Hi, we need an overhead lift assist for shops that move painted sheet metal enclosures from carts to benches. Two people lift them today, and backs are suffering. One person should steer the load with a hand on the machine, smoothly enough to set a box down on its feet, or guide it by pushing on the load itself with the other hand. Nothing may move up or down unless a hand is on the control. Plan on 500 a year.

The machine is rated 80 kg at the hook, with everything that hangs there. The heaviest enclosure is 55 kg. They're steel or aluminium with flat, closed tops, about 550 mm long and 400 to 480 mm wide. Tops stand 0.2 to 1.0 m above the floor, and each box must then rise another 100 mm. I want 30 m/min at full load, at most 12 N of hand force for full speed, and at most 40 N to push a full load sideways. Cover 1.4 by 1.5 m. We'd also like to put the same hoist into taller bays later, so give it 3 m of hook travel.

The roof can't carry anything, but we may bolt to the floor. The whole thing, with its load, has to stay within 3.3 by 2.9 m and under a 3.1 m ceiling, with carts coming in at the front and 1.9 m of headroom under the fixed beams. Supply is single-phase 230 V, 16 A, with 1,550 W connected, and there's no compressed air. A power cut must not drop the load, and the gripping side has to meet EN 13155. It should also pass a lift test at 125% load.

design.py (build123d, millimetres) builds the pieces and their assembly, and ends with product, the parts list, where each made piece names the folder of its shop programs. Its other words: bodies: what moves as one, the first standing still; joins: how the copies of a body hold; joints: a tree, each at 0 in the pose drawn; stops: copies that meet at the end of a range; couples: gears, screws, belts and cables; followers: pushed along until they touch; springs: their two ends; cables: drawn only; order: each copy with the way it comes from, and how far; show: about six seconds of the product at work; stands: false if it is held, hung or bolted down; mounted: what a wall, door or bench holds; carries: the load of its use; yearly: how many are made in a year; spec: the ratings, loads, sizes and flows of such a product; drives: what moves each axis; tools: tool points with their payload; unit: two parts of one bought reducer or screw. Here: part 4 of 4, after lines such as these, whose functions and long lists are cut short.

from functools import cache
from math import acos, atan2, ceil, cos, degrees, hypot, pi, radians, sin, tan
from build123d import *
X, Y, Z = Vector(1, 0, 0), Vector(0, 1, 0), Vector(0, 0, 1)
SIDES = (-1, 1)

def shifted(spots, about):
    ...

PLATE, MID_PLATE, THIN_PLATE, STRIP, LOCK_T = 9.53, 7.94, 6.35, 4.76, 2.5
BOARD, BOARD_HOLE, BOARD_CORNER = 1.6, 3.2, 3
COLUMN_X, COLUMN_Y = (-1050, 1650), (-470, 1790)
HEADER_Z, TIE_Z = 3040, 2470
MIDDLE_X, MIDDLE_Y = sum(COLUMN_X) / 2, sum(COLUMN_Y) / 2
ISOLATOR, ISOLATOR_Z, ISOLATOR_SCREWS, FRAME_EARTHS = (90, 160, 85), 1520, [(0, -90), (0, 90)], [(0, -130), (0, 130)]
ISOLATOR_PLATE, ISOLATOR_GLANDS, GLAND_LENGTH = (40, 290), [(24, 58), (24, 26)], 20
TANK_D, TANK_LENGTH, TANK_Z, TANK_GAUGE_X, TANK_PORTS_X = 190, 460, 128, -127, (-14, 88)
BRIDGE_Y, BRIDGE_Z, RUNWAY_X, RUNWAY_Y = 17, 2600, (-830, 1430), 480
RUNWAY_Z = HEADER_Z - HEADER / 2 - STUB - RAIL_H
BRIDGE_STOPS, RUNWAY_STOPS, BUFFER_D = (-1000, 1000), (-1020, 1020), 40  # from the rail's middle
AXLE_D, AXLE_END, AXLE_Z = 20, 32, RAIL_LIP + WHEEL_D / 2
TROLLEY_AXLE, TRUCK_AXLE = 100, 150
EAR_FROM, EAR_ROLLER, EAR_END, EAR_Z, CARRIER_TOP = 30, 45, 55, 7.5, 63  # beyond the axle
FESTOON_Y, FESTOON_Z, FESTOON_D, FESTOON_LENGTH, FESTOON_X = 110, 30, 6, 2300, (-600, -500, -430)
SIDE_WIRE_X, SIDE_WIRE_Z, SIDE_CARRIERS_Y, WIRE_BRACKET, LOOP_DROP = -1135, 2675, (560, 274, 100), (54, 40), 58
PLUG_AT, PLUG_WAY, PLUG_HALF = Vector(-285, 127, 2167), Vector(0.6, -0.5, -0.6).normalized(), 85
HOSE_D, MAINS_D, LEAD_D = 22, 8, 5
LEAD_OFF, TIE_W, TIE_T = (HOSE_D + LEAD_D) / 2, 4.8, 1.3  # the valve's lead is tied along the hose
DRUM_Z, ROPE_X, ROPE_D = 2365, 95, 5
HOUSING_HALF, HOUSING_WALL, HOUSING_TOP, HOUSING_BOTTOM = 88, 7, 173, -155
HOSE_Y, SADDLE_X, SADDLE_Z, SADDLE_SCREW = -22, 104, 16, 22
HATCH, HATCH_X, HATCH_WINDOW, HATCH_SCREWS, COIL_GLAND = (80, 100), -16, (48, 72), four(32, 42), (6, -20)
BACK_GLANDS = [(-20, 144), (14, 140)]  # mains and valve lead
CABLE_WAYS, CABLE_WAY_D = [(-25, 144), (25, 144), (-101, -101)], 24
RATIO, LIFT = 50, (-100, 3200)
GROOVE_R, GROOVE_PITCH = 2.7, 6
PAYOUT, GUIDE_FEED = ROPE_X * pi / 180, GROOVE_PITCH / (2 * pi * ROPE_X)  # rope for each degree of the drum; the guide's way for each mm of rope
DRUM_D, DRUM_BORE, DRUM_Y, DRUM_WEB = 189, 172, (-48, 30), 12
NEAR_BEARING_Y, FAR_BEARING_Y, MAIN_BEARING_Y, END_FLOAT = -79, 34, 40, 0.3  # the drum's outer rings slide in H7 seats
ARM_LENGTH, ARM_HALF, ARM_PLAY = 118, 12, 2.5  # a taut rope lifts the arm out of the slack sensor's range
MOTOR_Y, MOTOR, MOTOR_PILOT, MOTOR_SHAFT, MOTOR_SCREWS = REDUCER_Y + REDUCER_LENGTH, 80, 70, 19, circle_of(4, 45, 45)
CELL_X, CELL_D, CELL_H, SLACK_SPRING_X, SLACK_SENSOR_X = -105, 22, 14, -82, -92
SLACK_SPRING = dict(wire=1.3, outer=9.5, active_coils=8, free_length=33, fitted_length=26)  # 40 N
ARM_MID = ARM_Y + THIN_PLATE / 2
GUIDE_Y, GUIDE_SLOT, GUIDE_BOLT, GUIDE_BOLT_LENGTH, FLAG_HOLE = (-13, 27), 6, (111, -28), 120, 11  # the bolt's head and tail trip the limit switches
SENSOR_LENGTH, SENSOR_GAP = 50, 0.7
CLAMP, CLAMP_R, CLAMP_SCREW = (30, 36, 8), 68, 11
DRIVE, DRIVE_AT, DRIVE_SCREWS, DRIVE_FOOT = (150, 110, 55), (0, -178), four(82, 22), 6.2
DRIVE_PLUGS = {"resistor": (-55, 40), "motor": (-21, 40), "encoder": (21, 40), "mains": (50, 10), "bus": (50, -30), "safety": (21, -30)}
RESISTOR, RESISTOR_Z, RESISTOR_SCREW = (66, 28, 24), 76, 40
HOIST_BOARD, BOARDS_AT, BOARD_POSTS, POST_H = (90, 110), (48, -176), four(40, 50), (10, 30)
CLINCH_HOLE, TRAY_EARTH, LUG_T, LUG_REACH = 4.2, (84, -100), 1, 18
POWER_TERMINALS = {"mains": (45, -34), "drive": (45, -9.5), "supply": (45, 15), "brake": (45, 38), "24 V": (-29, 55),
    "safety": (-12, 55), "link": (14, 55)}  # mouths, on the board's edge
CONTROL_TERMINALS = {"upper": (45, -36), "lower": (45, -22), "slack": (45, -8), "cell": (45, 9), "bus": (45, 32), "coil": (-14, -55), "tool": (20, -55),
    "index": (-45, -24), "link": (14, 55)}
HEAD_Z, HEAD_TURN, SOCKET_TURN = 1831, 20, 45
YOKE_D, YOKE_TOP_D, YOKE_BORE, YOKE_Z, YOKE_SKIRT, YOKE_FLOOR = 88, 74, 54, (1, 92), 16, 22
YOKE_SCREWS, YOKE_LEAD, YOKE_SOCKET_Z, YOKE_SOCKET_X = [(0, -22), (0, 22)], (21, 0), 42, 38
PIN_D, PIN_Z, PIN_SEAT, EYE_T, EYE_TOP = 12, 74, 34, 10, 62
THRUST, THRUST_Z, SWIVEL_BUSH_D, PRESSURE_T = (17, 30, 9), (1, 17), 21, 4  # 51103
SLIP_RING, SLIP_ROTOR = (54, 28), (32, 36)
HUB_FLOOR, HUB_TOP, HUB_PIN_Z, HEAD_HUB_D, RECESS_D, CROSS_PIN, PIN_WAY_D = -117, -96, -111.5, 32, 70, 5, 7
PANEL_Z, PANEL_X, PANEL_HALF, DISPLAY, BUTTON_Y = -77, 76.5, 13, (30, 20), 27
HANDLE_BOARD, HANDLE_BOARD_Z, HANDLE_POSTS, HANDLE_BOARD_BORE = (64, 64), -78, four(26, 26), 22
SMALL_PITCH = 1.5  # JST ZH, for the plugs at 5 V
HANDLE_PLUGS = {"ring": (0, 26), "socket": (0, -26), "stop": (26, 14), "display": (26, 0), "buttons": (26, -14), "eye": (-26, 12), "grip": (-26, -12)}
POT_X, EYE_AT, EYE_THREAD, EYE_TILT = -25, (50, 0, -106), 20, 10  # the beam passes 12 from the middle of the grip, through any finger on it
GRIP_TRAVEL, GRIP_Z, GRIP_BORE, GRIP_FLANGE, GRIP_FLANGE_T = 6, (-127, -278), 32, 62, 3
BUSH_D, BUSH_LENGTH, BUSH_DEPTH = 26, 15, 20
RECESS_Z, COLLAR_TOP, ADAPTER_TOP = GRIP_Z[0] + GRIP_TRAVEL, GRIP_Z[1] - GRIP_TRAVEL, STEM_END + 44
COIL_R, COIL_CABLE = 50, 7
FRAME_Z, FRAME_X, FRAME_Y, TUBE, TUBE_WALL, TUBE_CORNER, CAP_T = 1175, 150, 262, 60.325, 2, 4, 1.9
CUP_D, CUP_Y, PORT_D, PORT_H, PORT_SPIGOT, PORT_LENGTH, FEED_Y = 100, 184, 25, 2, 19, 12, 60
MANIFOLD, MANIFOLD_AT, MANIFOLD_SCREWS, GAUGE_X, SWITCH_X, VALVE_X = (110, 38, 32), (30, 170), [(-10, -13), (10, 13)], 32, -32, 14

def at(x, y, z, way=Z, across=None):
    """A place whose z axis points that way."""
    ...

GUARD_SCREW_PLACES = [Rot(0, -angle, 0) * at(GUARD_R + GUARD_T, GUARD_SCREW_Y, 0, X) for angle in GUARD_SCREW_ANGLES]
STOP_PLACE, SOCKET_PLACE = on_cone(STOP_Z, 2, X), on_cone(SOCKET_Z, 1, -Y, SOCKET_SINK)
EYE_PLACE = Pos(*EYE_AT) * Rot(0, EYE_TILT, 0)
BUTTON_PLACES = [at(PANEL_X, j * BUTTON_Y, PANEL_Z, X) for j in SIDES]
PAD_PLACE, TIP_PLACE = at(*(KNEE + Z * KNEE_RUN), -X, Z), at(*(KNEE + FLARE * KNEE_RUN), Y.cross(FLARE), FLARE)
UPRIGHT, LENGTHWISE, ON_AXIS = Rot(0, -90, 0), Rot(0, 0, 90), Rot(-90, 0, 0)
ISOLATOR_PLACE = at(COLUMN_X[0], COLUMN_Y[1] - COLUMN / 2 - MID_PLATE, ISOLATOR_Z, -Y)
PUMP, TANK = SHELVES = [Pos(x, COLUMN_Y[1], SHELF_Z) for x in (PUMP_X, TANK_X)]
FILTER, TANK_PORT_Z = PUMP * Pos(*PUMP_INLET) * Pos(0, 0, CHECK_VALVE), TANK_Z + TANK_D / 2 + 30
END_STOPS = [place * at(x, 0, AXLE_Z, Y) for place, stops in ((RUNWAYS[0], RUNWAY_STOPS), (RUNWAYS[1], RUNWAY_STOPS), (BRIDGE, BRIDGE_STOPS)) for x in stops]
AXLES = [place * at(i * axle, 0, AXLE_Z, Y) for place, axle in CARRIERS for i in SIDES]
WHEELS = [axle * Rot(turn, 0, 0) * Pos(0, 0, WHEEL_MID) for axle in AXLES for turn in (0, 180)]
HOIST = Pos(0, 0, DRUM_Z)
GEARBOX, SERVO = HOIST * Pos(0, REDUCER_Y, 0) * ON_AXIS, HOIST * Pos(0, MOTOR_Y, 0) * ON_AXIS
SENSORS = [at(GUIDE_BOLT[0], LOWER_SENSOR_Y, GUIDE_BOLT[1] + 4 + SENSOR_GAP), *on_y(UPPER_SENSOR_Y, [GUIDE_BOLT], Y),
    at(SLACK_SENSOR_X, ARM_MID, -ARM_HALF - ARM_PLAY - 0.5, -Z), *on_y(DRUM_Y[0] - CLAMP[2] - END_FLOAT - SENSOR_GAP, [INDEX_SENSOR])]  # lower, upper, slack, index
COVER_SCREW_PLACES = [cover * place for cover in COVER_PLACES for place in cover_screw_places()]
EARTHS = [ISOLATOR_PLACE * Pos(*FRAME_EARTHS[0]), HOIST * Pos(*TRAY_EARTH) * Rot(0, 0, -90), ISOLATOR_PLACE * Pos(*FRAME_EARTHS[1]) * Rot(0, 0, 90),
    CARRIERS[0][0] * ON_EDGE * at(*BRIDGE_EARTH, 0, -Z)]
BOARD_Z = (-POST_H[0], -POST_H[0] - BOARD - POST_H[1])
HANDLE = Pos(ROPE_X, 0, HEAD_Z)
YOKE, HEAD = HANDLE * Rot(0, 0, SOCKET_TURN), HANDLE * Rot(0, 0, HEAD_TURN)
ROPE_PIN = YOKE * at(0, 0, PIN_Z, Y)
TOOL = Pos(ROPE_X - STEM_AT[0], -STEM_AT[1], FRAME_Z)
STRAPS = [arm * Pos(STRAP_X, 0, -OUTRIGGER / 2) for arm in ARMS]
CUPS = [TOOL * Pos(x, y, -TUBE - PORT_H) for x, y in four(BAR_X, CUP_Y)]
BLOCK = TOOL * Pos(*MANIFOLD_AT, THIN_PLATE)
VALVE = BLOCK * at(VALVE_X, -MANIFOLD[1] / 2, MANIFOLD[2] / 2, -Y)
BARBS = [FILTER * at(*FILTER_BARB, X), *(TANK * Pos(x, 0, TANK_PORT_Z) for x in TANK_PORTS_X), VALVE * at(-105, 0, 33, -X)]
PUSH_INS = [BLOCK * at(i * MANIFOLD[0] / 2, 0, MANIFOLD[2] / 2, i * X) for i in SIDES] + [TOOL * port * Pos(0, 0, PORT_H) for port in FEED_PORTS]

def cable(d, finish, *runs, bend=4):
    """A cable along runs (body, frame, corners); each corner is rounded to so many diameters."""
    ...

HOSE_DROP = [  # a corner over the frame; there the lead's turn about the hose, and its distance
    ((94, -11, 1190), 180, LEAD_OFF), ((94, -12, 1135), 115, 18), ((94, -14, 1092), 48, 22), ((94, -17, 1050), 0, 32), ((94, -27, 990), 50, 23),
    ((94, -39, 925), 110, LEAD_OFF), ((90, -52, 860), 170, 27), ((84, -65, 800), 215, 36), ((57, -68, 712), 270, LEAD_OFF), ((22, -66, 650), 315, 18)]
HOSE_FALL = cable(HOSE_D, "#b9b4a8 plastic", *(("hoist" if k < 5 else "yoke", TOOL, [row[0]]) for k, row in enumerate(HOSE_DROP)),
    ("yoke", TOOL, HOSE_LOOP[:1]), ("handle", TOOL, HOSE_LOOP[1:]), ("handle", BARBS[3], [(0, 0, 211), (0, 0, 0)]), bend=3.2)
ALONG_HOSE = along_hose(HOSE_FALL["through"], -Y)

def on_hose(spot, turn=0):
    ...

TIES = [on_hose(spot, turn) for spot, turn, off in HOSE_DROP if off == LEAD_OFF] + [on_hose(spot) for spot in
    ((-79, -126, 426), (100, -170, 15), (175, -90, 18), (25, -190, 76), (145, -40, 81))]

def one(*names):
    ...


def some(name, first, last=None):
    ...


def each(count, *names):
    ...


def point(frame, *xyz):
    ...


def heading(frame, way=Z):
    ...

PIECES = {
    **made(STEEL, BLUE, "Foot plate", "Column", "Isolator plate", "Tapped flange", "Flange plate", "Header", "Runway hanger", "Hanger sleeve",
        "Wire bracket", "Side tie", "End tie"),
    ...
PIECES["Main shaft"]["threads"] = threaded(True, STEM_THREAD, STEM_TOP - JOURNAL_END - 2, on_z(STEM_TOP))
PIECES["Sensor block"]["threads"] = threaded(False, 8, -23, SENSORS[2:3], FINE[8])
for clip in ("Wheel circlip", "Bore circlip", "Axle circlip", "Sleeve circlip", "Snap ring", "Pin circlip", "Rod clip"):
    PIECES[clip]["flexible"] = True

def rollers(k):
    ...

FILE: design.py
def running_gear(k):
    """What is fast to carrier k: 0 and 1 are the bridge's trucks, 2 is the trolley."""
    counts = ("Axle", 2), ("Axle circlip", 2), ("Wheel bearing inner ring", 4), ("Wheel circlip", 4)
    return [copy for name, n in counts for copy in some(name, n * k + 1, n * k + n)] + [copy for pair in rollers(k) for copy in pair]


CARRIER_PLATES = ["Truck plate-1", "Truck plate-2", "Trolley plate-1"]
BODIES = {
    "gantry": one("Foot plate"),
    "bridge": one("Bridge rail", "Festoon wire") + each(2, "Truck plate", "Festoon nut") + each(3, "Festoon carrier")
    + each(4, "Bridge angle", "Angle bolt") + each(8, "Truck screw", "Truck nut")
    + some("Buffer", 5, 6) + some("Stop bolt", 5, 6) + some("Rail nut", 5, 10) + some("Rail sleeve", 5, 10) + running_gear(0) + running_gear(1)
    + ["Earth lock washer-4", "Earth lug-4", "Frame earth screw-3"],

    "hoist": one("Centre housing", "Trolley plate", "Hanger plate", "Short cover", "Long cover", "Hatch", "Exit ring", "Main bearing outer ring",
        "Drum bearing outer ring",
                 "End shield", "Drum guard", "Sensor block", "Load cell", "Slack spring", "Spring screw", "Tray", "Servo drive", "Braking resistor",
                 "Power supply", "Power board", "Control board", "Snap ring", "Spring nut")
    + each(2, "Hanger lug", "Hanger bolt", "Hanger nut", "Guide rod", "Rod clip", "Block screw", "Resistor screw", "Hose saddle", "Saddle screw")
    + each(3, "Gland", "Guard screw") + each(4, "Proximity sensor") + each(5, "Sensor nut")
    + each(4, "Hanger washer", "Hanger screw", "Shield screw", "Tray screw", "Clinch stud", "Drive nut", "Supply screw", "Clinch standoff",
        "Board spacer", "Board screw")
    + each(7, "Floor screw") + each(8, "Cover screw") + ["Earth lock washer-2", "Earth lug-2", "Tray earth screw-1", "Earth nut-1"] + running_gear(2),
    "cradle": one("Drive sleeve", "Main bearing inner ring", "Sleeve circlip", "Torque arm", "Reducer case", "Motor stator", "Motor brake", "Motor encoder")
    + some("Drum bearing outer ring", 2) + each(4, "Reducer screw", "Motor screw"),
    "rotor": one("Motor rotor", "Reducer input", "Motor key"),
    "drum": one("Drum", "Drum shaft", "Reducer output", "Key", "Rope clamp") + each(2, "Drum bearing inner ring", "Clamp screw") + each(6, "Drum screw"),
    "guide": one("Guide gate", "Guide follower", "Guide screw", "Guide nut"),
    "eye": one("Rope eye"),
    "yoke": one("Swivel yoke", "Rope pin", "Pin circlip", "Swivel bush", "Slip ring stator", "Socket")
    + each(2, "Eye spacer", "Thrust housing washer", "Slip ring screw"),
    "handle": one("Main shaft", "Pressure plate", "Shaft nut", "Slip ring rotor", "Rotor screw", "Upper shell", "Lower shell", "Bumper band", "Hub pin",
        "Stop button", "Stop button head", "Abutment washer", "Nut pin", "Split pin", "Grip collar",
                  "Display", "Handle board", "Hand sensor", "Grip sensor", "Tool adapter", "Adapter pin", "Handrail", "Mounting plate", "Valve plate",
                  "Manifold",
                  "Vacuum valve", "Vacuum filter", "Tool gauge", "Tool gauge dial", "Vacuum switch", "Upper grip spring", "Lower grip spring")
    + some("Socket", 2) + some("Hose clip", 4) + some("Board screw", 5, 8) + some("Hose saddle", 3) + some("Saddle screw", 3)
    + each(2, "Thrust shaft washer", "Push button", "Long bar", "End bar", "Cross bar", "Handrail cap", "Manifold screw")
    + each(4, "Shell screw", "Adapter washer", "Adapter screw", "Strap nut", "Bar cap", "Outrigger", "Outrigger cap", "Handrail post", "Cup fitting",
        "Suction cup", "Strap", "Strap screw", "Strap pad", "Tip pad", "Push in fitting")
    + each(4, "Outrigger sleeve", "Strap washer") + each(6, "Port") + each(24, "Pad screw"),
    "grip": one("Grip sleeve", "Grip") + each(2, "Grip bush"),
    "plunger": one("Grip sensor plunger"),
    "plug": one("Mains plug"),
    **{f"wheel {k}": [f"Wheel-{k}", f"Wheel bearing outer ring-{k}", f"Bore circlip-{k}"] for k in range(1, 13)},
}
for k, (body, _) in enumerate(TIES, 1):
    BODIES[body] += some("Cable tie", k)

COLUMNS = each(4, "Column")
WELDS = [  # MAG on the gantry and the hanger, TIG on the suction frame
    *zip(COLUMNS, each(4, "Foot plate")), *zip(COLUMNS, each(4, "Tapped flange")), *zip(COLUMNS[2:], each(2, "End tie")), ("Column-3", "Isolator plate-1"),
    ("End tie-1", "Tapped flange-9"), ("End tie-2", "Flange plate-9"), ("Hanger plate-1", "Hanger lug-1"), ("Hanger plate-1", "Hanger lug-2"),
    *zip(COLUMNS[::2], each(2, "Wire bracket")),
    *((f"Runway hanger-{k // 2 + 1}", f"Hanger sleeve-{k + 1}") for k in range(8)),
    *((f"{beam}-{k // 2 + 1}", f"{name}-{first + k}") for k in range(4)
      for beam, name, first in (("Header", "Flange plate", 1), ("Header", "Runway hanger", 1), ("Side tie", "Tapped flange", 5), ("Long bar", "Port", 1))),
    *((f"End bar-{k % 2 + 1}", f"{name}-{k + 1}") for k in range(4) for name in ("Bar cap", "Handrail post")),
    *((f"Long bar-{2 - k // 2}", f"Outrigger-{k + 1}") for k in range(4)), *zip(each(4, "Outrigger"), each(4, "Outrigger cap")),
    *((bar, other) for bar in each(2, "Long bar") for other in each(2, "End bar", "Cross bar") + one("Valve plate")),
    *zip(each(2, "Long bar"), some("Port", 5, 6)),
    *(("Handrail-1", other) for other in each(4, "Handrail post") + each(2, "Handrail cap")), *(("Mounting plate-1", bar) for bar in each(2, "Cross bar")),
]
PRESSED = [
    *((CARRIER_PLATES[k // 2], f"Axle-{k + 1}") for k in range(6)), *zip(each(12, "Wheel"), each(12, "Wheel bearing outer ring")),
    *(("Tray-1", post) for post in each(4, "Clinch standoff", "Clinch stud")),
    ("Centre housing-1", "Main bearing outer ring-1"),
    *(("Drum shaft-1", inner) for inner in each(2, "Drum bearing inner ring")), ("Swivel yoke-1", "Swivel bush-1"),
    *(("Main shaft-1", other) for other in one("Hub pin", "Nut pin")), *(("Grip sleeve-1", bush) for bush in each(2, "Grip bush")),
]
# Screws in tapped holes of the drive, the rollers and the pads are set with thread locker, and pipe threads with sealant
JOINS = [*([a, b, "weld"] for a, b in WELDS), *([a, b, "press"] for a, b in PRESSED),
         # The carriers slide along their wire as the loops draw out
         *([f"Festoon wire-{k // 3 + 1}", f"Festoon carrier-{k + 1}", "linked"] for k in range(6)),
         *([f"Hose clip-{k}", barb, "clamp"] for k, barb in enumerate(one("Inlet filter", "Vacuum tank", "Vacuum tank", "Vacuum filter"), 1)),
         ["Grip collar-1", "Main shaft-1", "clamp"],
         ["Pin circlip-1", "Rope pin-1", "snap"], ["Grip-1", "Grip sleeve-1", "glue"], ["Display-1", "Upper shell-1", "glue"],
         ["Bumper band-1", "Upper shell-1", "glue"]]

BRIDGE_RANGE = [RUNWAY_Y + stop - j * (BUFFER_D / 2 + TRUCK_AXLE + EAR_END) - BRIDGE_Y for j, stop in zip(SIDES, RUNWAY_STOPS)]
TROLLEY_RANGE = [MIDDLE_X + stop - i * (BUFFER_D / 2 + TROLLEY_AXLE + EAR_END) for i, stop in zip(SIDES, BRIDGE_STOPS)]
ROCK = degrees(ARM_PLAY / (ARM_LENGTH - 3))


def joint(name, kind, on, moves, place, axis, span=None, **more):
    return {"name": name, "type": kind, "on": on, "moves": moves, "at": place, "axis": list(axis), **({"range": list(span)} if span else {}), **more}


JOINTS = [
    joint("bridge", "slide", "gantry", "bridge", [MIDDLE_X, BRIDGE_Y, RUNWAY_Z + AXLE_Z], Y, BRIDGE_RANGE),
    joint("trolley", "slide", "bridge", "hoist", [0, BRIDGE_Y, BRIDGE_Z + AXLE_Z], X, TROLLEY_RANGE),
    joint("slack", "hinge", "hoist", "cradle", point(HOIST, 0, MAIN_BEARING_Y + 5, 0), -Y, (0, ROCK), holds_by="load"),
    joint("drum", "hinge", "cradle", "drum", point(HOIST), Y, [length / PAYOUT for length in LIFT]),
    joint("rotor", "hinge", "cradle", "rotor", point(SERVO), Y),
    joint("guide", "slide", "hoist", "guide", point(HOIST, GUIDE_BOLT[0], 0, GUIDE_BOLT[1]), Y),
    joint("lift", "cord", "hoist", "eye", point(HOIST, ROPE_X, 0, 0), -Z,
        LIFT),  # the hoist's whole stroke; in this gantry the lower limit switch ends it 74 above the floor, within the reach of hose and lead
    joint("clevis", "hinge", "eye", "yoke", point(ROPE_PIN), heading(ROPE_PIN), (-45, 45), holds_by="load"),
    joint("swivel", "hinge", "yoke", "handle", point(HANDLE, 0, 0, THRUST_Z[1]),
        Z),  # endless by its slip ring; this tool's hose allows about a turn
    joint("grip", "slide", "handle", "grip", point(HANDLE, 0, 0, sum(GRIP_Z) / 2), Z, (-GRIP_TRAVEL, GRIP_TRAVEL)),
    joint("plunger", "slide", "handle", "plunger", point(HEAD, POT_X, 0, HUB_FLOOR), Z, (-GRIP_TRAVEL - 1, GRIP_TRAVEL + 1)),
    joint("plug", "hinge", "hoist", "plug", list(PLUG_AT), PLUG_WAY, (-45, 45), slack=True),
    *(joint(f"wheel {k + 1}", "hinge", "bridge" if k < 8 else "hoist", f"wheel {k + 1}", point(wheel), -X if k < 8 else Y) for k, wheel in enumerate(WHEELS)),
]


def step(copies, way=None, travel=60):
    return {"put": copies, **({"from": list(way), "travel": travel} if way else {})}


def group(name, steps, way=None, travel=60):
    """Built aside, and put in from that way."""
    return [{"group": name, "steps": steps}, *([step([f"@{name}"], way, travel)] if way else [])]


def along_own_axes(name, places, travel=40, first=1):
    return [step(some(name, first + k), heading(place), travel) for k, place in enumerate(places)]


def carrier_steps(k):
    steps = [step([CARRIER_PLATES[k]]), step(some("Axle", 2 * k + 1, 2 * k + 2), heading(AXLES[2 * k])),
        step(some("Axle circlip", 2 * k + 1, 2 * k + 2), heading(AXLES[2 * k], -Z))]
    for n in range(4 * k + 1, 4 * k + 5):
        out = heading(WHEELS[n - 1])
        steps += group(f"wheel {n}", [step([f"Wheel-{n}"]), step([f"Wheel bearing inner ring-{n}", f"Wheel bearing outer ring-{n}"], out),
            step([f"Bore circlip-{n}"], out)], out) + [step([f"Wheel circlip-{n}"], out)]
    return steps + [{"put": pair, "path": [[0, 0, -20], [40 * v for v in out]]} for pair in rollers(k)]


def end_stop_steps(k, way):
    out = Vector(heading(END_STOPS[k - 1]))
    return [*group(f"buffer {k}", [step(some("Rail sleeve", k)), step(some("Buffer", k), out, 90)], way, 200), step(some("Stop bolt", k), out, 115),
        step(some("Rail nut", k), -out, 30)]


def earth_steps(k, screw, way):
    return [step([copy], way, 20) for copy in (f"Earth lock washer-{k}", f"Earth lug-{k}", screw)]


GANTRY_STEPS = [
    step(each(4, "Foot plate")), step(COLUMNS, Z), step(each(4, "Tapped flange"), Z), step(each(2, "End tie"), Y, 200), step(one("Isolator plate"), -Y),
    step(each(2, "Wire bracket"), -X),
    step(some("Tapped flange", 9), Y, 250), step(some("Flange plate", 9), Y, 250), step(some("Flange screw", 17, 20), X),
    *(s for k in (1, 2) for s in group(f"header {k}", [step(some("Header", k)),
        step(some("Flange plate", 2 * k - 1, 2 * k) + some("Runway hanger", 2 * k - 1, 2 * k), -Z),
                                                       step(some("Hanger sleeve", 4 * k - 3, 4 * k), Z, 70)], Z, 200)),  # shown from above; under a 3.1 m ceiling they slide on from the side, with the runway bolts already in
    step(each(16, "Flange screw"), Z),
    *(s for k, i in zip((1, 2), SIDES) for s in group(f"side tie {k}",
        [step(some("Side tie", k)), step(some("Tapped flange", 2 * k + 3), -Y), step(some("Tapped flange", 2 * k + 4), Y)], i * X, 250)),
    *(s for k in range(4) for s in (step(some("Flange plate", 5 + k), SIDES[k % 2] * Y), step(some("Tie bolt", 4 * k + 1, 4 * k + 4), SIDES[k % 2] * Y, 140),
        step(some("Tie nut", 4 * k + 1, 4 * k + 4), -SIDES[k % 2] * Y))),
    *(s for k in (1, 2) for s in group(f"runway {k}", [step(some("Runway", k)), step(some("Slot nut", 2 * k - 1, 2 * k), -Y, 700),
        step(some("Slot nut", 2 * k + 3, 2 * k + 4), Y, 350)], -Z, 150)),
    step(each(8, "Runway bolt"), Z, 100), step(one("Isolator"), -Y), step(each(2, "Isolator screw"), -Y),
    step(each(2, "Shelf"), Z), step(each(4, "U bolt"), -Z, 120), step(each(8, "U bolt nut"), Z), step(one("Vacuum pump"), Z),
    *group("tank", [step(one("Vacuum tank")), step(one("Drain cock"), -Z)], Z),
    step(each(8, "Shelf screw"), Z, 30), step(each(8, "Shelf nut"), -Z, 30),
    step(one("Check valve"), Z, 30), step(one("Inlet filter"), Z, 30), *along_own_axes("Hose clip", BARBS[:3]),
    step(one("Tank gauge", "Tank gauge dial"), Z, 30), *earth_steps(1, "Frame earth screw-1", -Y), *earth_steps(3, "Frame earth screw-2", -Y),
    step(some("Festoon carrier", 4, 6), -X), step(some("Festoon wire", 2), Y, FESTOON_LENGTH + 50), step(some("Festoon nut", 3), -Y),
    step(some("Festoon nut", 4), Y),
]
BRIDGE_STEPS = [
    step(one("Bridge rail")), *group("trolley", carrier_steps(2), -X, 1050), *end_stop_steps(5, -X), *end_stop_steps(6, X),
    step(some("Rail sleeve", 7, 8), -X), step(some("Rail sleeve", 9, 10), X), step(each(4, "Bridge angle"), Z, 160), step(each(4, "Angle bolt"), Y, 130),
    step(some("Rail nut", 7, 10), -Y),
    *group("left truck", carrier_steps(0), -X), *group("right truck", carrier_steps(1), X), step(some("Truck screw", 1, 4), X, 35),
    step(some("Truck screw", 5, 8), -X, 35),
    step(some("Truck nut", 1, 4), -X), step(some("Truck nut", 5, 8), X), *earth_steps(4, "Frame earth screw-3", -X),
    step(each(3, "Festoon carrier"), Y), step(one("Festoon wire"), X, FESTOON_LENGTH + 50), step(some("Festoon nut", 1), -X), step(some("Festoon nut", 2), X),
]
HOIST_STEPS = [
    step(one("Centre housing")), step(one("Main bearing outer ring", "Main bearing inner ring"), -Y, 170), step(one("Snap ring"), -Y, 170),
    *group("drive", [
        step(one("Reducer case", "Reducer output", "Reducer input")), step(one("Key"), Z), step(one("Torque arm"), -Y),
        step(one("Drive sleeve"), -Y), step(each(4, "Reducer screw"), -Y),
        *group("motor", [step(one("Motor stator", "Motor rotor", "Motor brake", "Motor encoder")), step(one("Motor key"), Z)], Y),
        step(each(4, "Motor screw"), Y, 190)], Y, 120),
    step(one("Sleeve circlip"), -Y, 170),
    *group("drum", [step(one("Drum shaft")), step(one("Drum"), -Y, 120), step(each(6, "Drum screw"), -Y), step(one("Rope clamp"), -Y),
        step(each(2, "Clamp screw"), -Y),
                    *(step([f"Drum bearing outer ring-{k}", f"Drum bearing inner ring-{k}"], j * Y) for k, j in enumerate(SIDES, 1))], -Y, 190),
    *group("guide", [step(one("Guide follower")), step(one("Guide gate"), -Y), step(one("Guide screw"), Y, 130), step(one("Guide nut"), -Y, 100)]),
    {"put": ["@guide"], "path": [[3, 0, 0], [0, -150, 0]]}, step(each(2, "Guide rod"), -Y, 180),
    *group("shield", [step(one("End shield")), step(one("Drum guard"), Y),
                      *along_own_axes("Guard screw", GUARD_SCREW_PLACES)], -Y, 150),
    step(each(4, "Shield screw"), -Y), step(each(2, "Rod clip"), -X, 10),
    *(step(some(name, k), way, 90) for k, way in ((2, Y), (4, -Y)) for name in ("Proximity sensor", "Sensor nut")),
    *group("load sensing", [step(one("Sensor block")), {"put": one("Load cell"), "path": [[0, 0, -12], [0, 40, 0]]}, step(one("Slack spring"), Z),
        step(one("Spring screw"), Z), step(one("Spring nut"), Z),
                            step(some("Proximity sensor", 3), -Z), step(some("Sensor nut", 3), -Z)], Y, 320),
    step(each(2, "Block screw"), Y), step(one("Exit ring", "Hatch"), -Z), step(each(7, "Floor screw"), -Z), step(some("Gland", 1, 2), -X),
    step(some("Gland", 3), -Z),
    *group("tray", [step(one("Tray")), step(each(4, "Clinch standoff"), Z), step(each(4, "Clinch stud"), -Z), *earth_steps(2, "Tray earth screw-1", Z),
        step(one("Earth nut"), -Z), step(one("Proximity sensor"), Z), step(one("Sensor nut"), Z), step(some("Sensor nut", 5), -Z),
                    step(one("Power supply", "Power board"), -Z), step(each(4, "Supply screw"), Z),
                    step(each(4, "Board spacer"), -Z), step(one("Control board"), -Z), step(each(4, "Board screw"), -Z)], -Y),
    step(each(4, "Tray screw") + one("Braking resistor"), -Y), step(each(2, "Resistor screw"), -Y), step(one("Servo drive"), Z, 200),
    step(each(4, "Drive nut"), Z),
    step(one("Short cover"), -Y, 200), step(one("Long cover"), Y, 300), *along_own_axes("Cover screw", COVER_SCREW_PLACES),
    *group("hanger", [step(one("Hanger plate")), step(each(2, "Hanger lug"), Z)], Z),
    *(step(each(count, name), Z) for count, name in ((4, "Hanger washer"), (4, "Hanger screw"), (2, "Hose saddle"), (2, "Saddle screw"))),
]
SIDEWAYS = heading(HEAD, Y)
HANDLE_STEPS = [
    step(one("Main shaft")), step(one("Abutment washer"), Z), step(one("Thrust housing washer", "Thrust shaft washer"), Z),
    *group("yoke", [step(one("Swivel yoke")), step(one("Swivel bush"), -Z)], Z),
    step(["Thrust housing washer-2", "Thrust shaft washer-2"], Z, 90), step(one("Pressure plate"), Z, 90), step(one("Shaft nut"), Z, 90),
    step(one("Nut pin"), heading(YOKE, X)),
    step(one("Slip ring stator", "Slip ring rotor"), -Z, 630), step(each(2, "Slip ring screw"), Z, 110), step(one("Rotor screw"), heading(HEAD, -X)),
    step(one("Socket"), heading(YOKE, X)),
    *group("upper shell", [step(one("Upper shell")), step(one("Bumper band"), Z, 120), step(one("Stop button", "Stop button head"), heading(HEAD * STOP_PLACE)),
                           step(some("Socket", 2), heading(HEAD * SOCKET_PLACE)), step(one("Display") + each(2, "Push button"), heading(HEAD, X))], -Z, 630),
    *group("lower shell", [step(one("Lower shell")), step(one("Hand sensor"), heading(HEAD * EYE_PLACE)), step(one("Grip sensor", "Grip sensor plunger"), Z),
                           step(one("Handle board"), Z), step(some("Board screw", 5, 8), Z)], -Z, 560),
    step(one("Hub pin"), SIDEWAYS, 90), step(each(4, "Shell screw"), -Z), step(one("Upper grip spring"), -Z, 510),
    *group("grip", [step(one("Grip sleeve")), step(some("Grip bush", 1), Z), step(some("Grip bush", 2), -Z), step(one("Grip"), -Z, 160)], -Z, 510),
    step(one("Lower grip spring"), -Z, 380), step(one("Grip collar"), -Z, 360), step(one("Tool adapter"), -Z), step(one("Adapter pin"), SIDEWAYS), {"put": one("Split pin"), "in_place": "opened"},
    step(each(2, "Eye spacer"), Z), step(one("Rope eye"), Z), step(one("Rope pin"), heading(ROPE_PIN, -Z), 90), step(one("Pin circlip"), heading(ROPE_PIN)),
]
TOOL_STEPS = [
    step(each(2, "Long bar")), step(each(4, "Port"), -Z), step(some("Port", 5, 6), Z), step(each(2, "Cross bar", "End bar"), Z, 80),
    step(each(4, "Bar cap", "Outrigger"), Z, 80), step(some("Outrigger sleeve", 1, 2), X), step(some("Outrigger sleeve", 3, 4), -X),
    step(each(4, "Outrigger cap", "Handrail post") + one("Mounting plate", "Valve plate"), Z, 80), step(one("Handrail"), Z),
    step(each(2, "Handrail cap"), -X),
    *(step([f"Cup fitting-{k}", f"Suction cup-{k}"], -Z) for k in range(1, 5)),
    *(s for k, strap in enumerate(STRAPS, 1) for s in group(f"strap {k}", [
        step(some("Strap", k)), step(some("Strap pad", k), heading(strap * PAD_PLACE)),
        step(some("Pad screw", 6 * k - 5, 6 * k - 2), heading(strap * PAD_PLACE)),
        step(some("Tip pad", k), heading(strap * TIP_PLACE)), step(some("Pad screw", 6 * k - 1, 6 * k), heading(strap * TIP_PLACE))], -Z)),
    step(each(4, "Strap washer"), Z), step(each(4, "Strap screw") + some("Push in fitting", 3, 4), Z), step(each(4, "Strap nut"), -Z),
    *group("manifold", [step(one("Manifold")), *along_own_axes("Push in fitting", PUSH_INS[:2]), step(one("Vacuum valve"), -Y),
        step(one("Vacuum filter"), -X), step(some("Hose clip", 4), -X)], Z, 120),
    step(each(2, "Manifold screw"), Z), step(one("Vacuum switch"), Z), step(one("Tool gauge", "Tool gauge dial"), Z),
    step(some("Hose saddle", 3), Z), step(some("Saddle screw", 3), Z),
]
ORDER = [
    *GANTRY_STEPS, *end_stop_steps(2, Y), *end_stop_steps(4, Y), *group("bridge", BRIDGE_STEPS, -Y, 1300), *end_stop_steps(1, -Y), *end_stop_steps(3, -Y),
    *group("hoist", HOIST_STEPS, -Z, 100), step(each(2, "Hanger bolt"), -Y), step(each(2, "Hanger nut"), Y), step(one("Mains plug"), -Z),
    *group("handle", HANDLE_STEPS, -Z), *group("tool", TOOL_STEPS, -Z, 150), step(each(4, "Adapter washer"), -Z, 100), step(each(4, "Adapter screw"), -Z, 100),
    {"put": each(len(TIES), "Cable tie"), "in_place": "tied"},
]


def wound(body, frame, radius, angle, z, rise=0, grow=0):
    """A point of a cable that winds about a frame's z; rise and grow are per turn."""
    place = frame * Rot(0, 0, angle)
    return [body, point(place, radius, 0, z), heading(place, Vector(grow, 2 * pi * radius, rise).normalized())]


def rope():
    """5 mm 19x7: from its clamp on the drum's face, eight turns in the groove, through gate and exit ring to the eye."""
    drum, face = HOIST * ON_AXIS, DRUM_Y[0] - ROPE_D / 2
    tail = [wound("drum", drum, r, angle, face, grow=grow) for r, angle, grow in ((CLAMP_R, -270, 0), (72, -250, 140), (88, -205, 80), (ROPE_X, -150, 0))]
    turns = [wound("drum", drum, ROPE_X, a, DRUM_Y[0] + GROOVE_PITCH * a / 360, GROOVE_PITCH) for a in range(-120, -360 * DRUM_Y[0] // GROOVE_PITCH + 1, 30)]
    fall = cable(ROPE_D, "steel", ("hoist", HOIST, [(ROPE_X, 0, 0)]), ("eye", HANDLE, [(0, 0, PIN_Z + EYE_TOP)]))
    return [{"d": ROPE_D, "finish": "steel", "through": tail + turns}, fall]


def terminal(board, name, out):
    """The last two corners of a lead that enters a terminal on a hoist board's edge."""
    x, y = (POWER_TERMINALS, CONTROL_TERMINALS)[board][name]
    mouth = Vector(BOARDS_AT[0] + x, BOARDS_AT[1] - y, BOARD_Z[board] - BOARD - 4.5)
    return [tuple(mouth + (X * (x / abs(x)) if abs(x) == HOIST_BOARD[0] / 2 else -Y * (y / abs(y))) * out), tuple(mouth)]


def over_tray(x, z, board, name, out):
    """From a cable way at the top, round the tray's edge to a terminal."""
    turn, mouth = terminal(board, name, out)
    return [(x, turn[1], z), (turn[0], turn[1], 80), turn, mouth]


def drive_plug(name, z):
    x, y = shifted([DRIVE_PLUGS[name]], DRIVE_AT)[0]
    return [(x, y, z), (x, y, DRIVE[2] + 6)]


def from_isolator(end, k, *corners):
    """A run that leaves gland k on the isolator's top (1) or bottom (-1)."""
    x, z = ISOLATOR_GLANDS[k]
    return "gantry", ISOLATOR_PLACE, [*((x, end * (ISOLATOR[1] / 2 + GLAND_LENGTH + out), z) for out in (0, 50)), *corners]


def in_hoist(d, finish, *corners):
    return cable(d, finish, ("hoist", HOIST, corners))


def in_head(d, *corners, plug, z=-56):
    x, y = HANDLE_PLUGS[plug]
    return cable(d, "grey plastic", ("handle", HEAD, [*corners, (x, y, z), (x, y, HANDLE_BOARD_Z + BOARD)]))


def wires(count, *corners, plug, apart=2, shift=0, z=-56):
    """Single wires side by side, from a part in the head to its plug."""
    x, y = HANDLE_PLUGS[plug]
    return [cable(1.2, f"{colour} plastic", ("handle", HEAD * Pos(0, apart * (k - (count - 1) / 2), 0),
                                             [*corners, (x, y + shift, z), (x, y + shift, HANDLE_BOARD_Z + BOARD)]))
            for k, colour in enumerate(("red", "black", "white", "blue")[:count])]


def coiled_cable():
    """Eight cores from the control board through the hatch, round the rope, to the yoke's socket."""
    x, y = HATCH_X + COIL_GLAND[0], COIL_GLAND[1]
    way_x, way_z = CABLE_WAYS[2]
    lead = in_hoist(COIL_CABLE, "black rubber", *terminal(1, "coil", 24)[::-1], (-20, -97, -100), (way_x, -112, way_z), (way_x, y - 6, way_z),
        (x, y, -120), (x, y, -222), (40, -42, -216), (52, -COIL_R, -176), (80, -COIL_R, -176))
    through, z, angle = lead["through"], DRUM_Z - HEAD_Z - 176, -90
    for body, rise, quarters in (("hoist", 9, 8), ("hoist", 45, 4), ("hoist", 25, 12), ("yoke", 7.5, 73)):
        for _ in range(2 * quarters):
            through.append(wound(body, HANDLE, COIL_R, angle, z, -rise))
            z, angle = z - rise / 8, angle + 45
    loop = cable(COIL_CABLE, "black rubber", ("yoke", YOKE, [(20, -COIL_R, z), (90, -42, z), (90, 0, YOKE_SOCKET_Z), (YOKE_SOCKET_X + 5, 0, YOKE_SOCKET_Z)]))
    return {**lead, "through": through + loop["through"]}


def festoon(beside):
    """The loops under the carriers, first along the runway and then along the bridge; hose and mains cable lie side by side."""
    tie, turn = COLUMN_X[0] + 60 + beside, [(a / 360, sin(radians(a)), 1 - cos(radians(a))) for a in range(0, 360, 20)]
    runway = [(tie, 1000, TIE_Z + 30), (tie, 860, TIE_Z + 130 + beside)]
    for y, following in zip(SIDE_CARRIERS_Y, (*SIDE_CARRIERS_Y[1:], SIDE_CARRIERS_Y[-1])):
        runway += [(SIDE_WIRE_X - beside - 22 * out, y + (following - y) * share - 90 * out + 55 * down, SIDE_WIRE_Z - LOOP_DROP - 115 * down)
            for share, out, down in turn]
    bridge = [(tie, 300 + beside, TIE_Z - 80), (-860, 260 + beside, BRIDGE_Z - 60)]
    for x, following, wide, high in zip(FESTOON_X, (*FESTOON_X[1:], -360), (170, 195, 195), (160, 240, 235)):
        bridge += [(x + beside + (following - x) * share, BRIDGE_Y + FESTOON_Y - wide * out + 40 * down, BRIDGE_Z + FESTOON_Z - LOOP_DROP - high * down)
            for share, out, down in turn]
    return ("gantry", Location(), runway[:-8]), ("bridge", Location(), bridge[:-10 if beside else -4])


ROOF = HOUSING_TOP + PLATE + SADDLE_Z


def tool_hose():
    """From the tank along both festoons, over the hoist's roof and down to the frame."""
    run = cable(HOSE_D, HOSE_FALL["finish"], ("gantry", TANK, [(TANK_PORTS_X[1], 0, TANK_PORT_Z), (TANK_PORTS_X[1], 0, TANK_PORT_Z + 80),
        (-30, -135, TANK_PORT_Z + 60), (-70, -140, -70)]), ("gantry", Location(), [(COLUMN_X[0] + 60, COLUMN_Y[1] - 140, TIE_Z - 55)]), *festoon(0),
        ("hoist", HOIST, [(-350, 260, 130), (-260, HOSE_Y, ROOF), (180, HOSE_Y, ROOF), (180, HOSE_Y, 60)]), bend=3.2)
    return {**run, "through": run["through"] + HOSE_FALL["through"]}


def tool_lead():
    """From the control board over the roof, then tied to the hose all the way to its saddle on the frame, and on to the valve."""
    beside = HOSE_Y - SADDLE_Z - LEAD_D
    run = in_hoist(LEAD_D, "light grey plastic", *terminal(1, "tool", 22)[::-1], (131, -99, -48), (122, -104, 92), (23, -104, 140), (23, *BACK_GLANDS[1]),
        (-175, *BACK_GLANDS[1]), (-160, beside, ROOF - 20), (-120, beside, ROOF), (140, beside, ROOF), (198, -30, ROOF - 20), (198, 8, 100), (180, HOSE_Y + LEAD_OFF, 30),
        (180, HOSE_Y + LEAD_OFF, 15))
    tied = [(*on_hose(spot, turn), off) for spot, turn, off in HOSE_DROP]
    tied += [(body, place, LEAD_OFF) for body, place in ALONG_HOSE[:-1] if place.position.Z < tied[-1][1].position.Z - HOSE_D]
    end = cable(LEAD_D, run["finish"], ("handle", VALVE, [(-160, 4, 52), (-75, 4, 52), (-45, 34, 78), (0, 34, 78), (0, 34, 50)]))
    return {**run, "through": run["through"] + [[body, point(place, off, 0, 0), heading(place)] for body, place, off in tied] + end["through"]}


# Rails: 230 V 16 A (3 x 1.5 mm2) from the isolator, by festoon and plug, to the power board (fuse T8A). From there the 16 A relay K1 feeds the drive (5 A, 15 A peak),
# and a branch the 24 V 2.2 A supply. 24 V feeds both relays, the brake (0.5 A), control board, sensors, handle and the tool's outlet (0.5 A); each logic board makes its own 5 V.
# Motor and encoder: drive plugs, by the two upper cable ways. Braking resistor: drive. Pump (6 A): isolator.
# Brake: relay K2 of the power board, whose coil is fed through the drive's brake contact (yellow lead); a 33 V clamp lets the brake close in 30 ms.
# The drive opens that contact on any alarm, and when its bus has been silent for 20 ms.
# Earth: gantry, bridge and tray by their lugs; motor, supply and pump by a core of their own cables.
# Load cell: HX711 on the control board. Upper, index, lower and slack sensors: its inputs; the limits also go straight on to the drive's limit inputs, in the bus lead.
# Drive and handle: its two RS-485 ports. Valve and vacuum switch: its tool terminal, by the grey lead; its buzzer sounds when vacuum or power fails.
# Grip sensor, hand sensor, buttons, display and side socket: handle board. Stop button: through slip ring and coiled cable, one closed contact carries the 24 V
# and the other the 0 V of both relay coils, and each one channel of the drive's STO; either cuts torque and mains and drops the brake.
# The processor compares the two, and sees a welded K1 by the drive's link voltage.
CABLES = [
    *rope(), coiled_cable(), tool_hose(), tool_lead(),
    cable(HOSE_D, "#b9b4a8 plastic", ("gantry", BARBS[0], [(0, 0, 0), (0, 0, 50)]),
          ("gantry", TANK, [(TANK_GAUGE_X, 60, TANK_PORT_Z + 40), (TANK_PORTS_X[0], 0, TANK_PORT_Z + 100), (TANK_PORTS_X[0], 0, TANK_PORT_Z)])),
    cable(MAINS_D, "black rubber", from_isolator(1, 0, (112, 420, 60), (112, 890, 70), (90, 900, 240)), *festoon(18),
          ("plug", at(*PLUG_AT, PLUG_WAY), [(0, 0, z) for z in (PLUG_HALF + 50, PLUG_HALF, -PLUG_HALF,
              -PLUG_HALF - 50)]),  # two cables meet in the plug
          ("hoist", HOIST, [(-300, 120, 110), (-220, *BACK_GLANDS[0]), (-31, *BACK_GLANDS[0]), *over_tray(-31, 144, 0, "mains", 30)]), bend=5),
    cable(MAINS_D, "black rubber", from_isolator(-1, 0, (66, -250, 30), (58, -260, -105)), bend=6),  # from the building
    cable(MAINS_D, "black rubber", from_isolator(1, 1, (126, 400, 26), (130, 910, 16)),
        ("gantry", PUMP, [(-310, -70, 92), (-310, 35, 92), (-250, 35, 92)]), bend=6),
    in_hoist(7, "black rubber", *terminal(0, "drive", 26)[::-1], (119, -167, 95), *drive_plug("mains", 95)),
    in_hoist(5, "black rubber", *terminal(0, "supply", 38)[::-1], (131, -113, -40), (96, -113, -40), (72, -112, -17), (-73, -112, -17), (-73, -137.5, -17)),
    in_hoist(4, "red plastic", (-35, -137.5, -17), (-35, -120, -17), (-5, -120, -20), (-5, -247, -16), *terminal(0, "24 V", 16)),
    in_hoist(4, "grey plastic", *terminal(0, "link", 16)[::-1], *terminal(1, "link", 16)),
    in_hoist(3, "#7ab82e plastic", *terminal(0, "mains", 12)[::-1], (105, -142, 3.8), (TRAY_EARTH[0], -142, 3.8),
        (TRAY_EARTH[0], TRAY_EARTH[1] - LUG_REACH, 3.8)),  # earth
    cable(3, "#7ab82e plastic", from_isolator(-1, 1, (42, -156, 10)), ("gantry", EARTHS[0], [(42, 0, 3.8), (LUG_REACH, 0, 3.8)])),
    cable(3, "#7ab82e plastic", ("gantry", EARTHS[2], [(LUG_REACH, 0, 3.8), (60, 0, 3.8)]), ("gantry", ISOLATOR_PLACE, [(118, 420, 64), (118, 884, 72), (98, 894, 240)]),
          festoon(24)[0], ("bridge", Location(), festoon(24)[1][2][:2]), ("bridge", EARTHS[3], [(60, 0, 3.8), (LUG_REACH, 0, 3.8)]), bend=13),
    in_hoist(4, "white plastic", *drive_plug("resistor", RESISTOR_Z + 6)[::-1], (-55, -102, RESISTOR_Z), (-RESISTOR[0] / 2, -102, RESISTOR_Z)),
    in_hoist(7, "orange plastic", (-15, MOTOR_Y + 83, 56), (-15, MOTOR_Y + 83, 120), (-21, 110, 148), *drive_plug("motor", 148)),
    in_hoist(4, "orange plastic", (0, MOTOR_Y + 117, 38), (0, MOTOR_Y + 117, 112), (-21, 110, 138), *over_tray(-21, 138, 0, "brake", 18)),
    in_hoist(5, "green plastic", (14, MOTOR_Y + 146, 56), (14, MOTOR_Y + 146, 108), (21, 110, 149), *drive_plug("encoder", 149)),
    in_hoist(4, "grey plastic", *terminal(1, "bus", 24)[::-1], (117, -208, 85), *drive_plug("bus", 85)),
    in_hoist(4, "yellow plastic", *terminal(0, "safety", 18)[::-1], (36, -249, 85), *drive_plug("safety", 85)),
    in_hoist(3, "grey plastic", (CELL_X, ARM_MID + CELL_D / 2, 20), (CELL_X, 112, 20), (28, 112, 150), *over_tray(28, 150, 1, "cell", 16)),
    in_hoist(3, "grey plastic", point(SENSORS[2], 0, 0, SENSOR_LENGTH), (SLACK_SENSOR_X, ARM_MID, -80), (SLACK_SENSOR_X, 118, -80), (-70, 118, 70),
        (32, 118, 146), *over_tray(32, 146, 1, "slack", 16)),
    in_hoist(3, "grey plastic", point(SENSORS[1], 0, 0, SENSOR_LENGTH), (GUIDE_BOLT[0], 105, GUIDE_BOLT[1]), (100, 105, 90), (31, 105, 141),
        *over_tray(31, 141, 1, "upper", 16)),
    in_hoist(3, "grey plastic", *(point(SENSORS[0], 0, 0, SENSOR_LENGTH + out) for out in (0, 20)), (115, -154, 47), *terminal(1, "lower", 22)),
    in_hoist(3, "grey plastic", *(point(SENSORS[3], 0, 0, SENSOR_LENGTH + out) for out in (0, 10)), (-12, -117, -40), *terminal(1, "index", 15)),
    cable(4, "light grey plastic", ("handle", VALVE, [(-14, 38, 33), (-45, 38, 33)]), ("handle", BLOCK, [(SWITCH_X, -40, 56), (SWITCH_X, -14, 56)])),
    *(cable(8, "#2f6fb5 plastic", ("handle", PUSH_INS[k], [(0, 0, 20), (0, 0, 55)]), ("handle", PUSH_INS[k + 2], [(0, 0, 58), (0, 0, 20)])) for k in range(2)),
    cable(3, "grey plastic", ("yoke", YOKE, [(YOKE_SOCKET_X - 8, 0, YOKE_SOCKET_Z), (*YOKE_LEAD, YOKE_SOCKET_Z), (*YOKE_LEAD, YOKE_Z[0])])),
    in_head(3, (0, 13, YOKE_Z[0] - SLIP_ROTOR[1]), (0, 13, -44), plug="ring", z=-60),
    *wires(4, point(STOP_PLACE, 0, 0, -24), point(STOP_PLACE, 0, 0, -32), plug="stop"),
    in_head(2, point(SOCKET_PLACE, 0, 0, -8), point(SOCKET_PLACE, 0, 0, -17), plug="socket"),
    in_head(2, (PANEL_X - 10, 0, PANEL_Z), (46, 0, PANEL_Z), (44, 0, -56), plug="display"),
    *(wire for j, place, z in zip(SIDES, BUTTON_PLACES, (-56, -53))  # each button has two pins of its own: 1 and 4, 5 and 2
      for wire in wires(2, point(place, 0, 0, -18), point(place, 0, 0, -30), (46, -12, z), plug="buttons", apart=-3 * j * SMALL_PITCH, shift=j * SMALL_PITCH / 2, z=z)),
    in_head(2, point(EYE_PLACE, 0, 0, 12), point(EYE_PLACE, 0, 0, 22), (40, 16, -78), (36, 18, -52), (-10, 18, -52), plug="eye"),
    *wires(3, (POT_X - 6, 0, -95), (-44, 0, -95), (-44, -4, -56), plug="grip"),
]

product = {
    "name": "Overhead intelligent lift assist with suction frame",
    "yearly": 500,
    "pieces": PIECES,
    "bodies": BODIES,
    "joins": JOINS,
    "joints": JOINTS,
    "stops": [*({"joint": "bridge", "at": end, "between": ["Truck plate-1", f"Buffer-{k}"]} for k, end in enumerate(BRIDGE_RANGE, 1)),
              *({"joint": "trolley", "at": end, "between": ["Trolley plate-1", f"Buffer-{k}"]} for k, end in enumerate(TROLLEY_RANGE, 5)),
              {"joint": "slack", "at": 0, "between": ["Torque arm-1", "Load cell-1"]},
              {"joint": "slack", "at": ROCK, "between": ["Torque arm-1", "Sensor block-1"]},
              {"joint": "grip", "at": GRIP_TRAVEL, "between": ["Grip sleeve-1", "Lower shell-1"]},
              {"joint": "grip", "at": -GRIP_TRAVEL, "between": ["Grip sleeve-1", "Grip collar-1"]}],
    "couples": [{"follows": "rotor", "drive": "drum", "ratio": RATIO, "between": ["Reducer input-1", "Reducer output-1"], "unit": True},
                {"follows": "lift", "drive": "drum", "ratio": PAYOUT, "drum": "Drum-1"},
                {"follows": "guide", "drive": "drum", "ratio": -GROOVE_PITCH / 360, "between": ["Guide follower-1", "Drum-1"]}],
    "followers": [{"joint": "plunger", "between": ["Grip sensor plunger-1", "Grip sleeve-1"], "toward": -1}],

    "springs": [{"copy": "Slack spring-1", "from": ["cradle", point(HOIST, SLACK_SPRING_X, ARM_MID, ARM_HALF)],
                 "to": ["hoist", point(HOIST, SLACK_SPRING_X, ARM_MID, ARM_HALF + SLACK_SPRING["fitted_length"])]},
                {"copy": "Upper grip spring-1", "from": ["handle", point(HANDLE, 0, 0, RECESS_Z)], "to": ["grip", point(HANDLE, 0, 0, GRIP_Z[0] - BUSH_DEPTH)]},
                {"copy": "Lower grip spring-1", "from": ["handle", point(HANDLE, 0, 0, COLLAR_TOP)],
                    "to": ["grip", point(HANDLE, 0, 0, GRIP_Z[1] + BUSH_DEPTH)]}],
    # 2.39 N m x 50 x 0.94 = 112 N m at the drum against 75 for 80 kg; 60 rpm gives 36 m/min. The drive limits the peak to what the reducer bears.
    "drives": [{"joint": "drum", "by": ["Motor stator-1", "Motor rotor-1"], "rated": 112, "peak": 240, "speed": 360, "brake": True}],
    "tools": [{"on": "Mounting plate-1", "at": point(TOOL, 0, 0, -TUBE - PORT_H - 32), "payload_kg": 66}],
    "cables": CABLES,
    "order": ORDER,
    "show": [{"move": {"grip": -GRIP_TRAVEL, "drum": 240}, "seconds": 1.3}, {"move": {"grip": GRIP_TRAVEL, "drum": 0}, "seconds": 1.3},
             {"move": {"grip": 0, "bridge": 600, "trolley": 850, "swivel": 60}, "seconds": 2}, {"move": {"grip": -GRIP_TRAVEL, "drum": 240}, "seconds": 1.2},
             {"move": {"grip": 0, "drum": 0, "bridge": 0, "trolley": 0, "swivel": 0}, "seconds": 2}],
    "carries": [{"on": each(4, "Cup fitting"), "newtons": 660}],  # the four cups hold 1410 N at -0.8 bar: twice the load, as EN 13155 asks
    "stands": False,
    "mounted": each(4, "Foot plate"),  # by four M16 floor anchors each, which aren't drawn
    "spec": {"grams": 450000,
             "volts": 230, "watts": 1550,
             "flows": [{"of": "air", "bar": 0.8, "bore": 5, "in": point(inlet, 0, 0, z), "out": outlet} for inlet, z, outlet in (
                 *((cup, -14, point(PUSH_INS[2 + k // 2], 0, 0, 16)) for k, cup in enumerate(CUPS)),
                 *((fitting, 16, point(VALVE, -100, 0, 33)) for fitting in PUSH_INS[:2]))]},
}
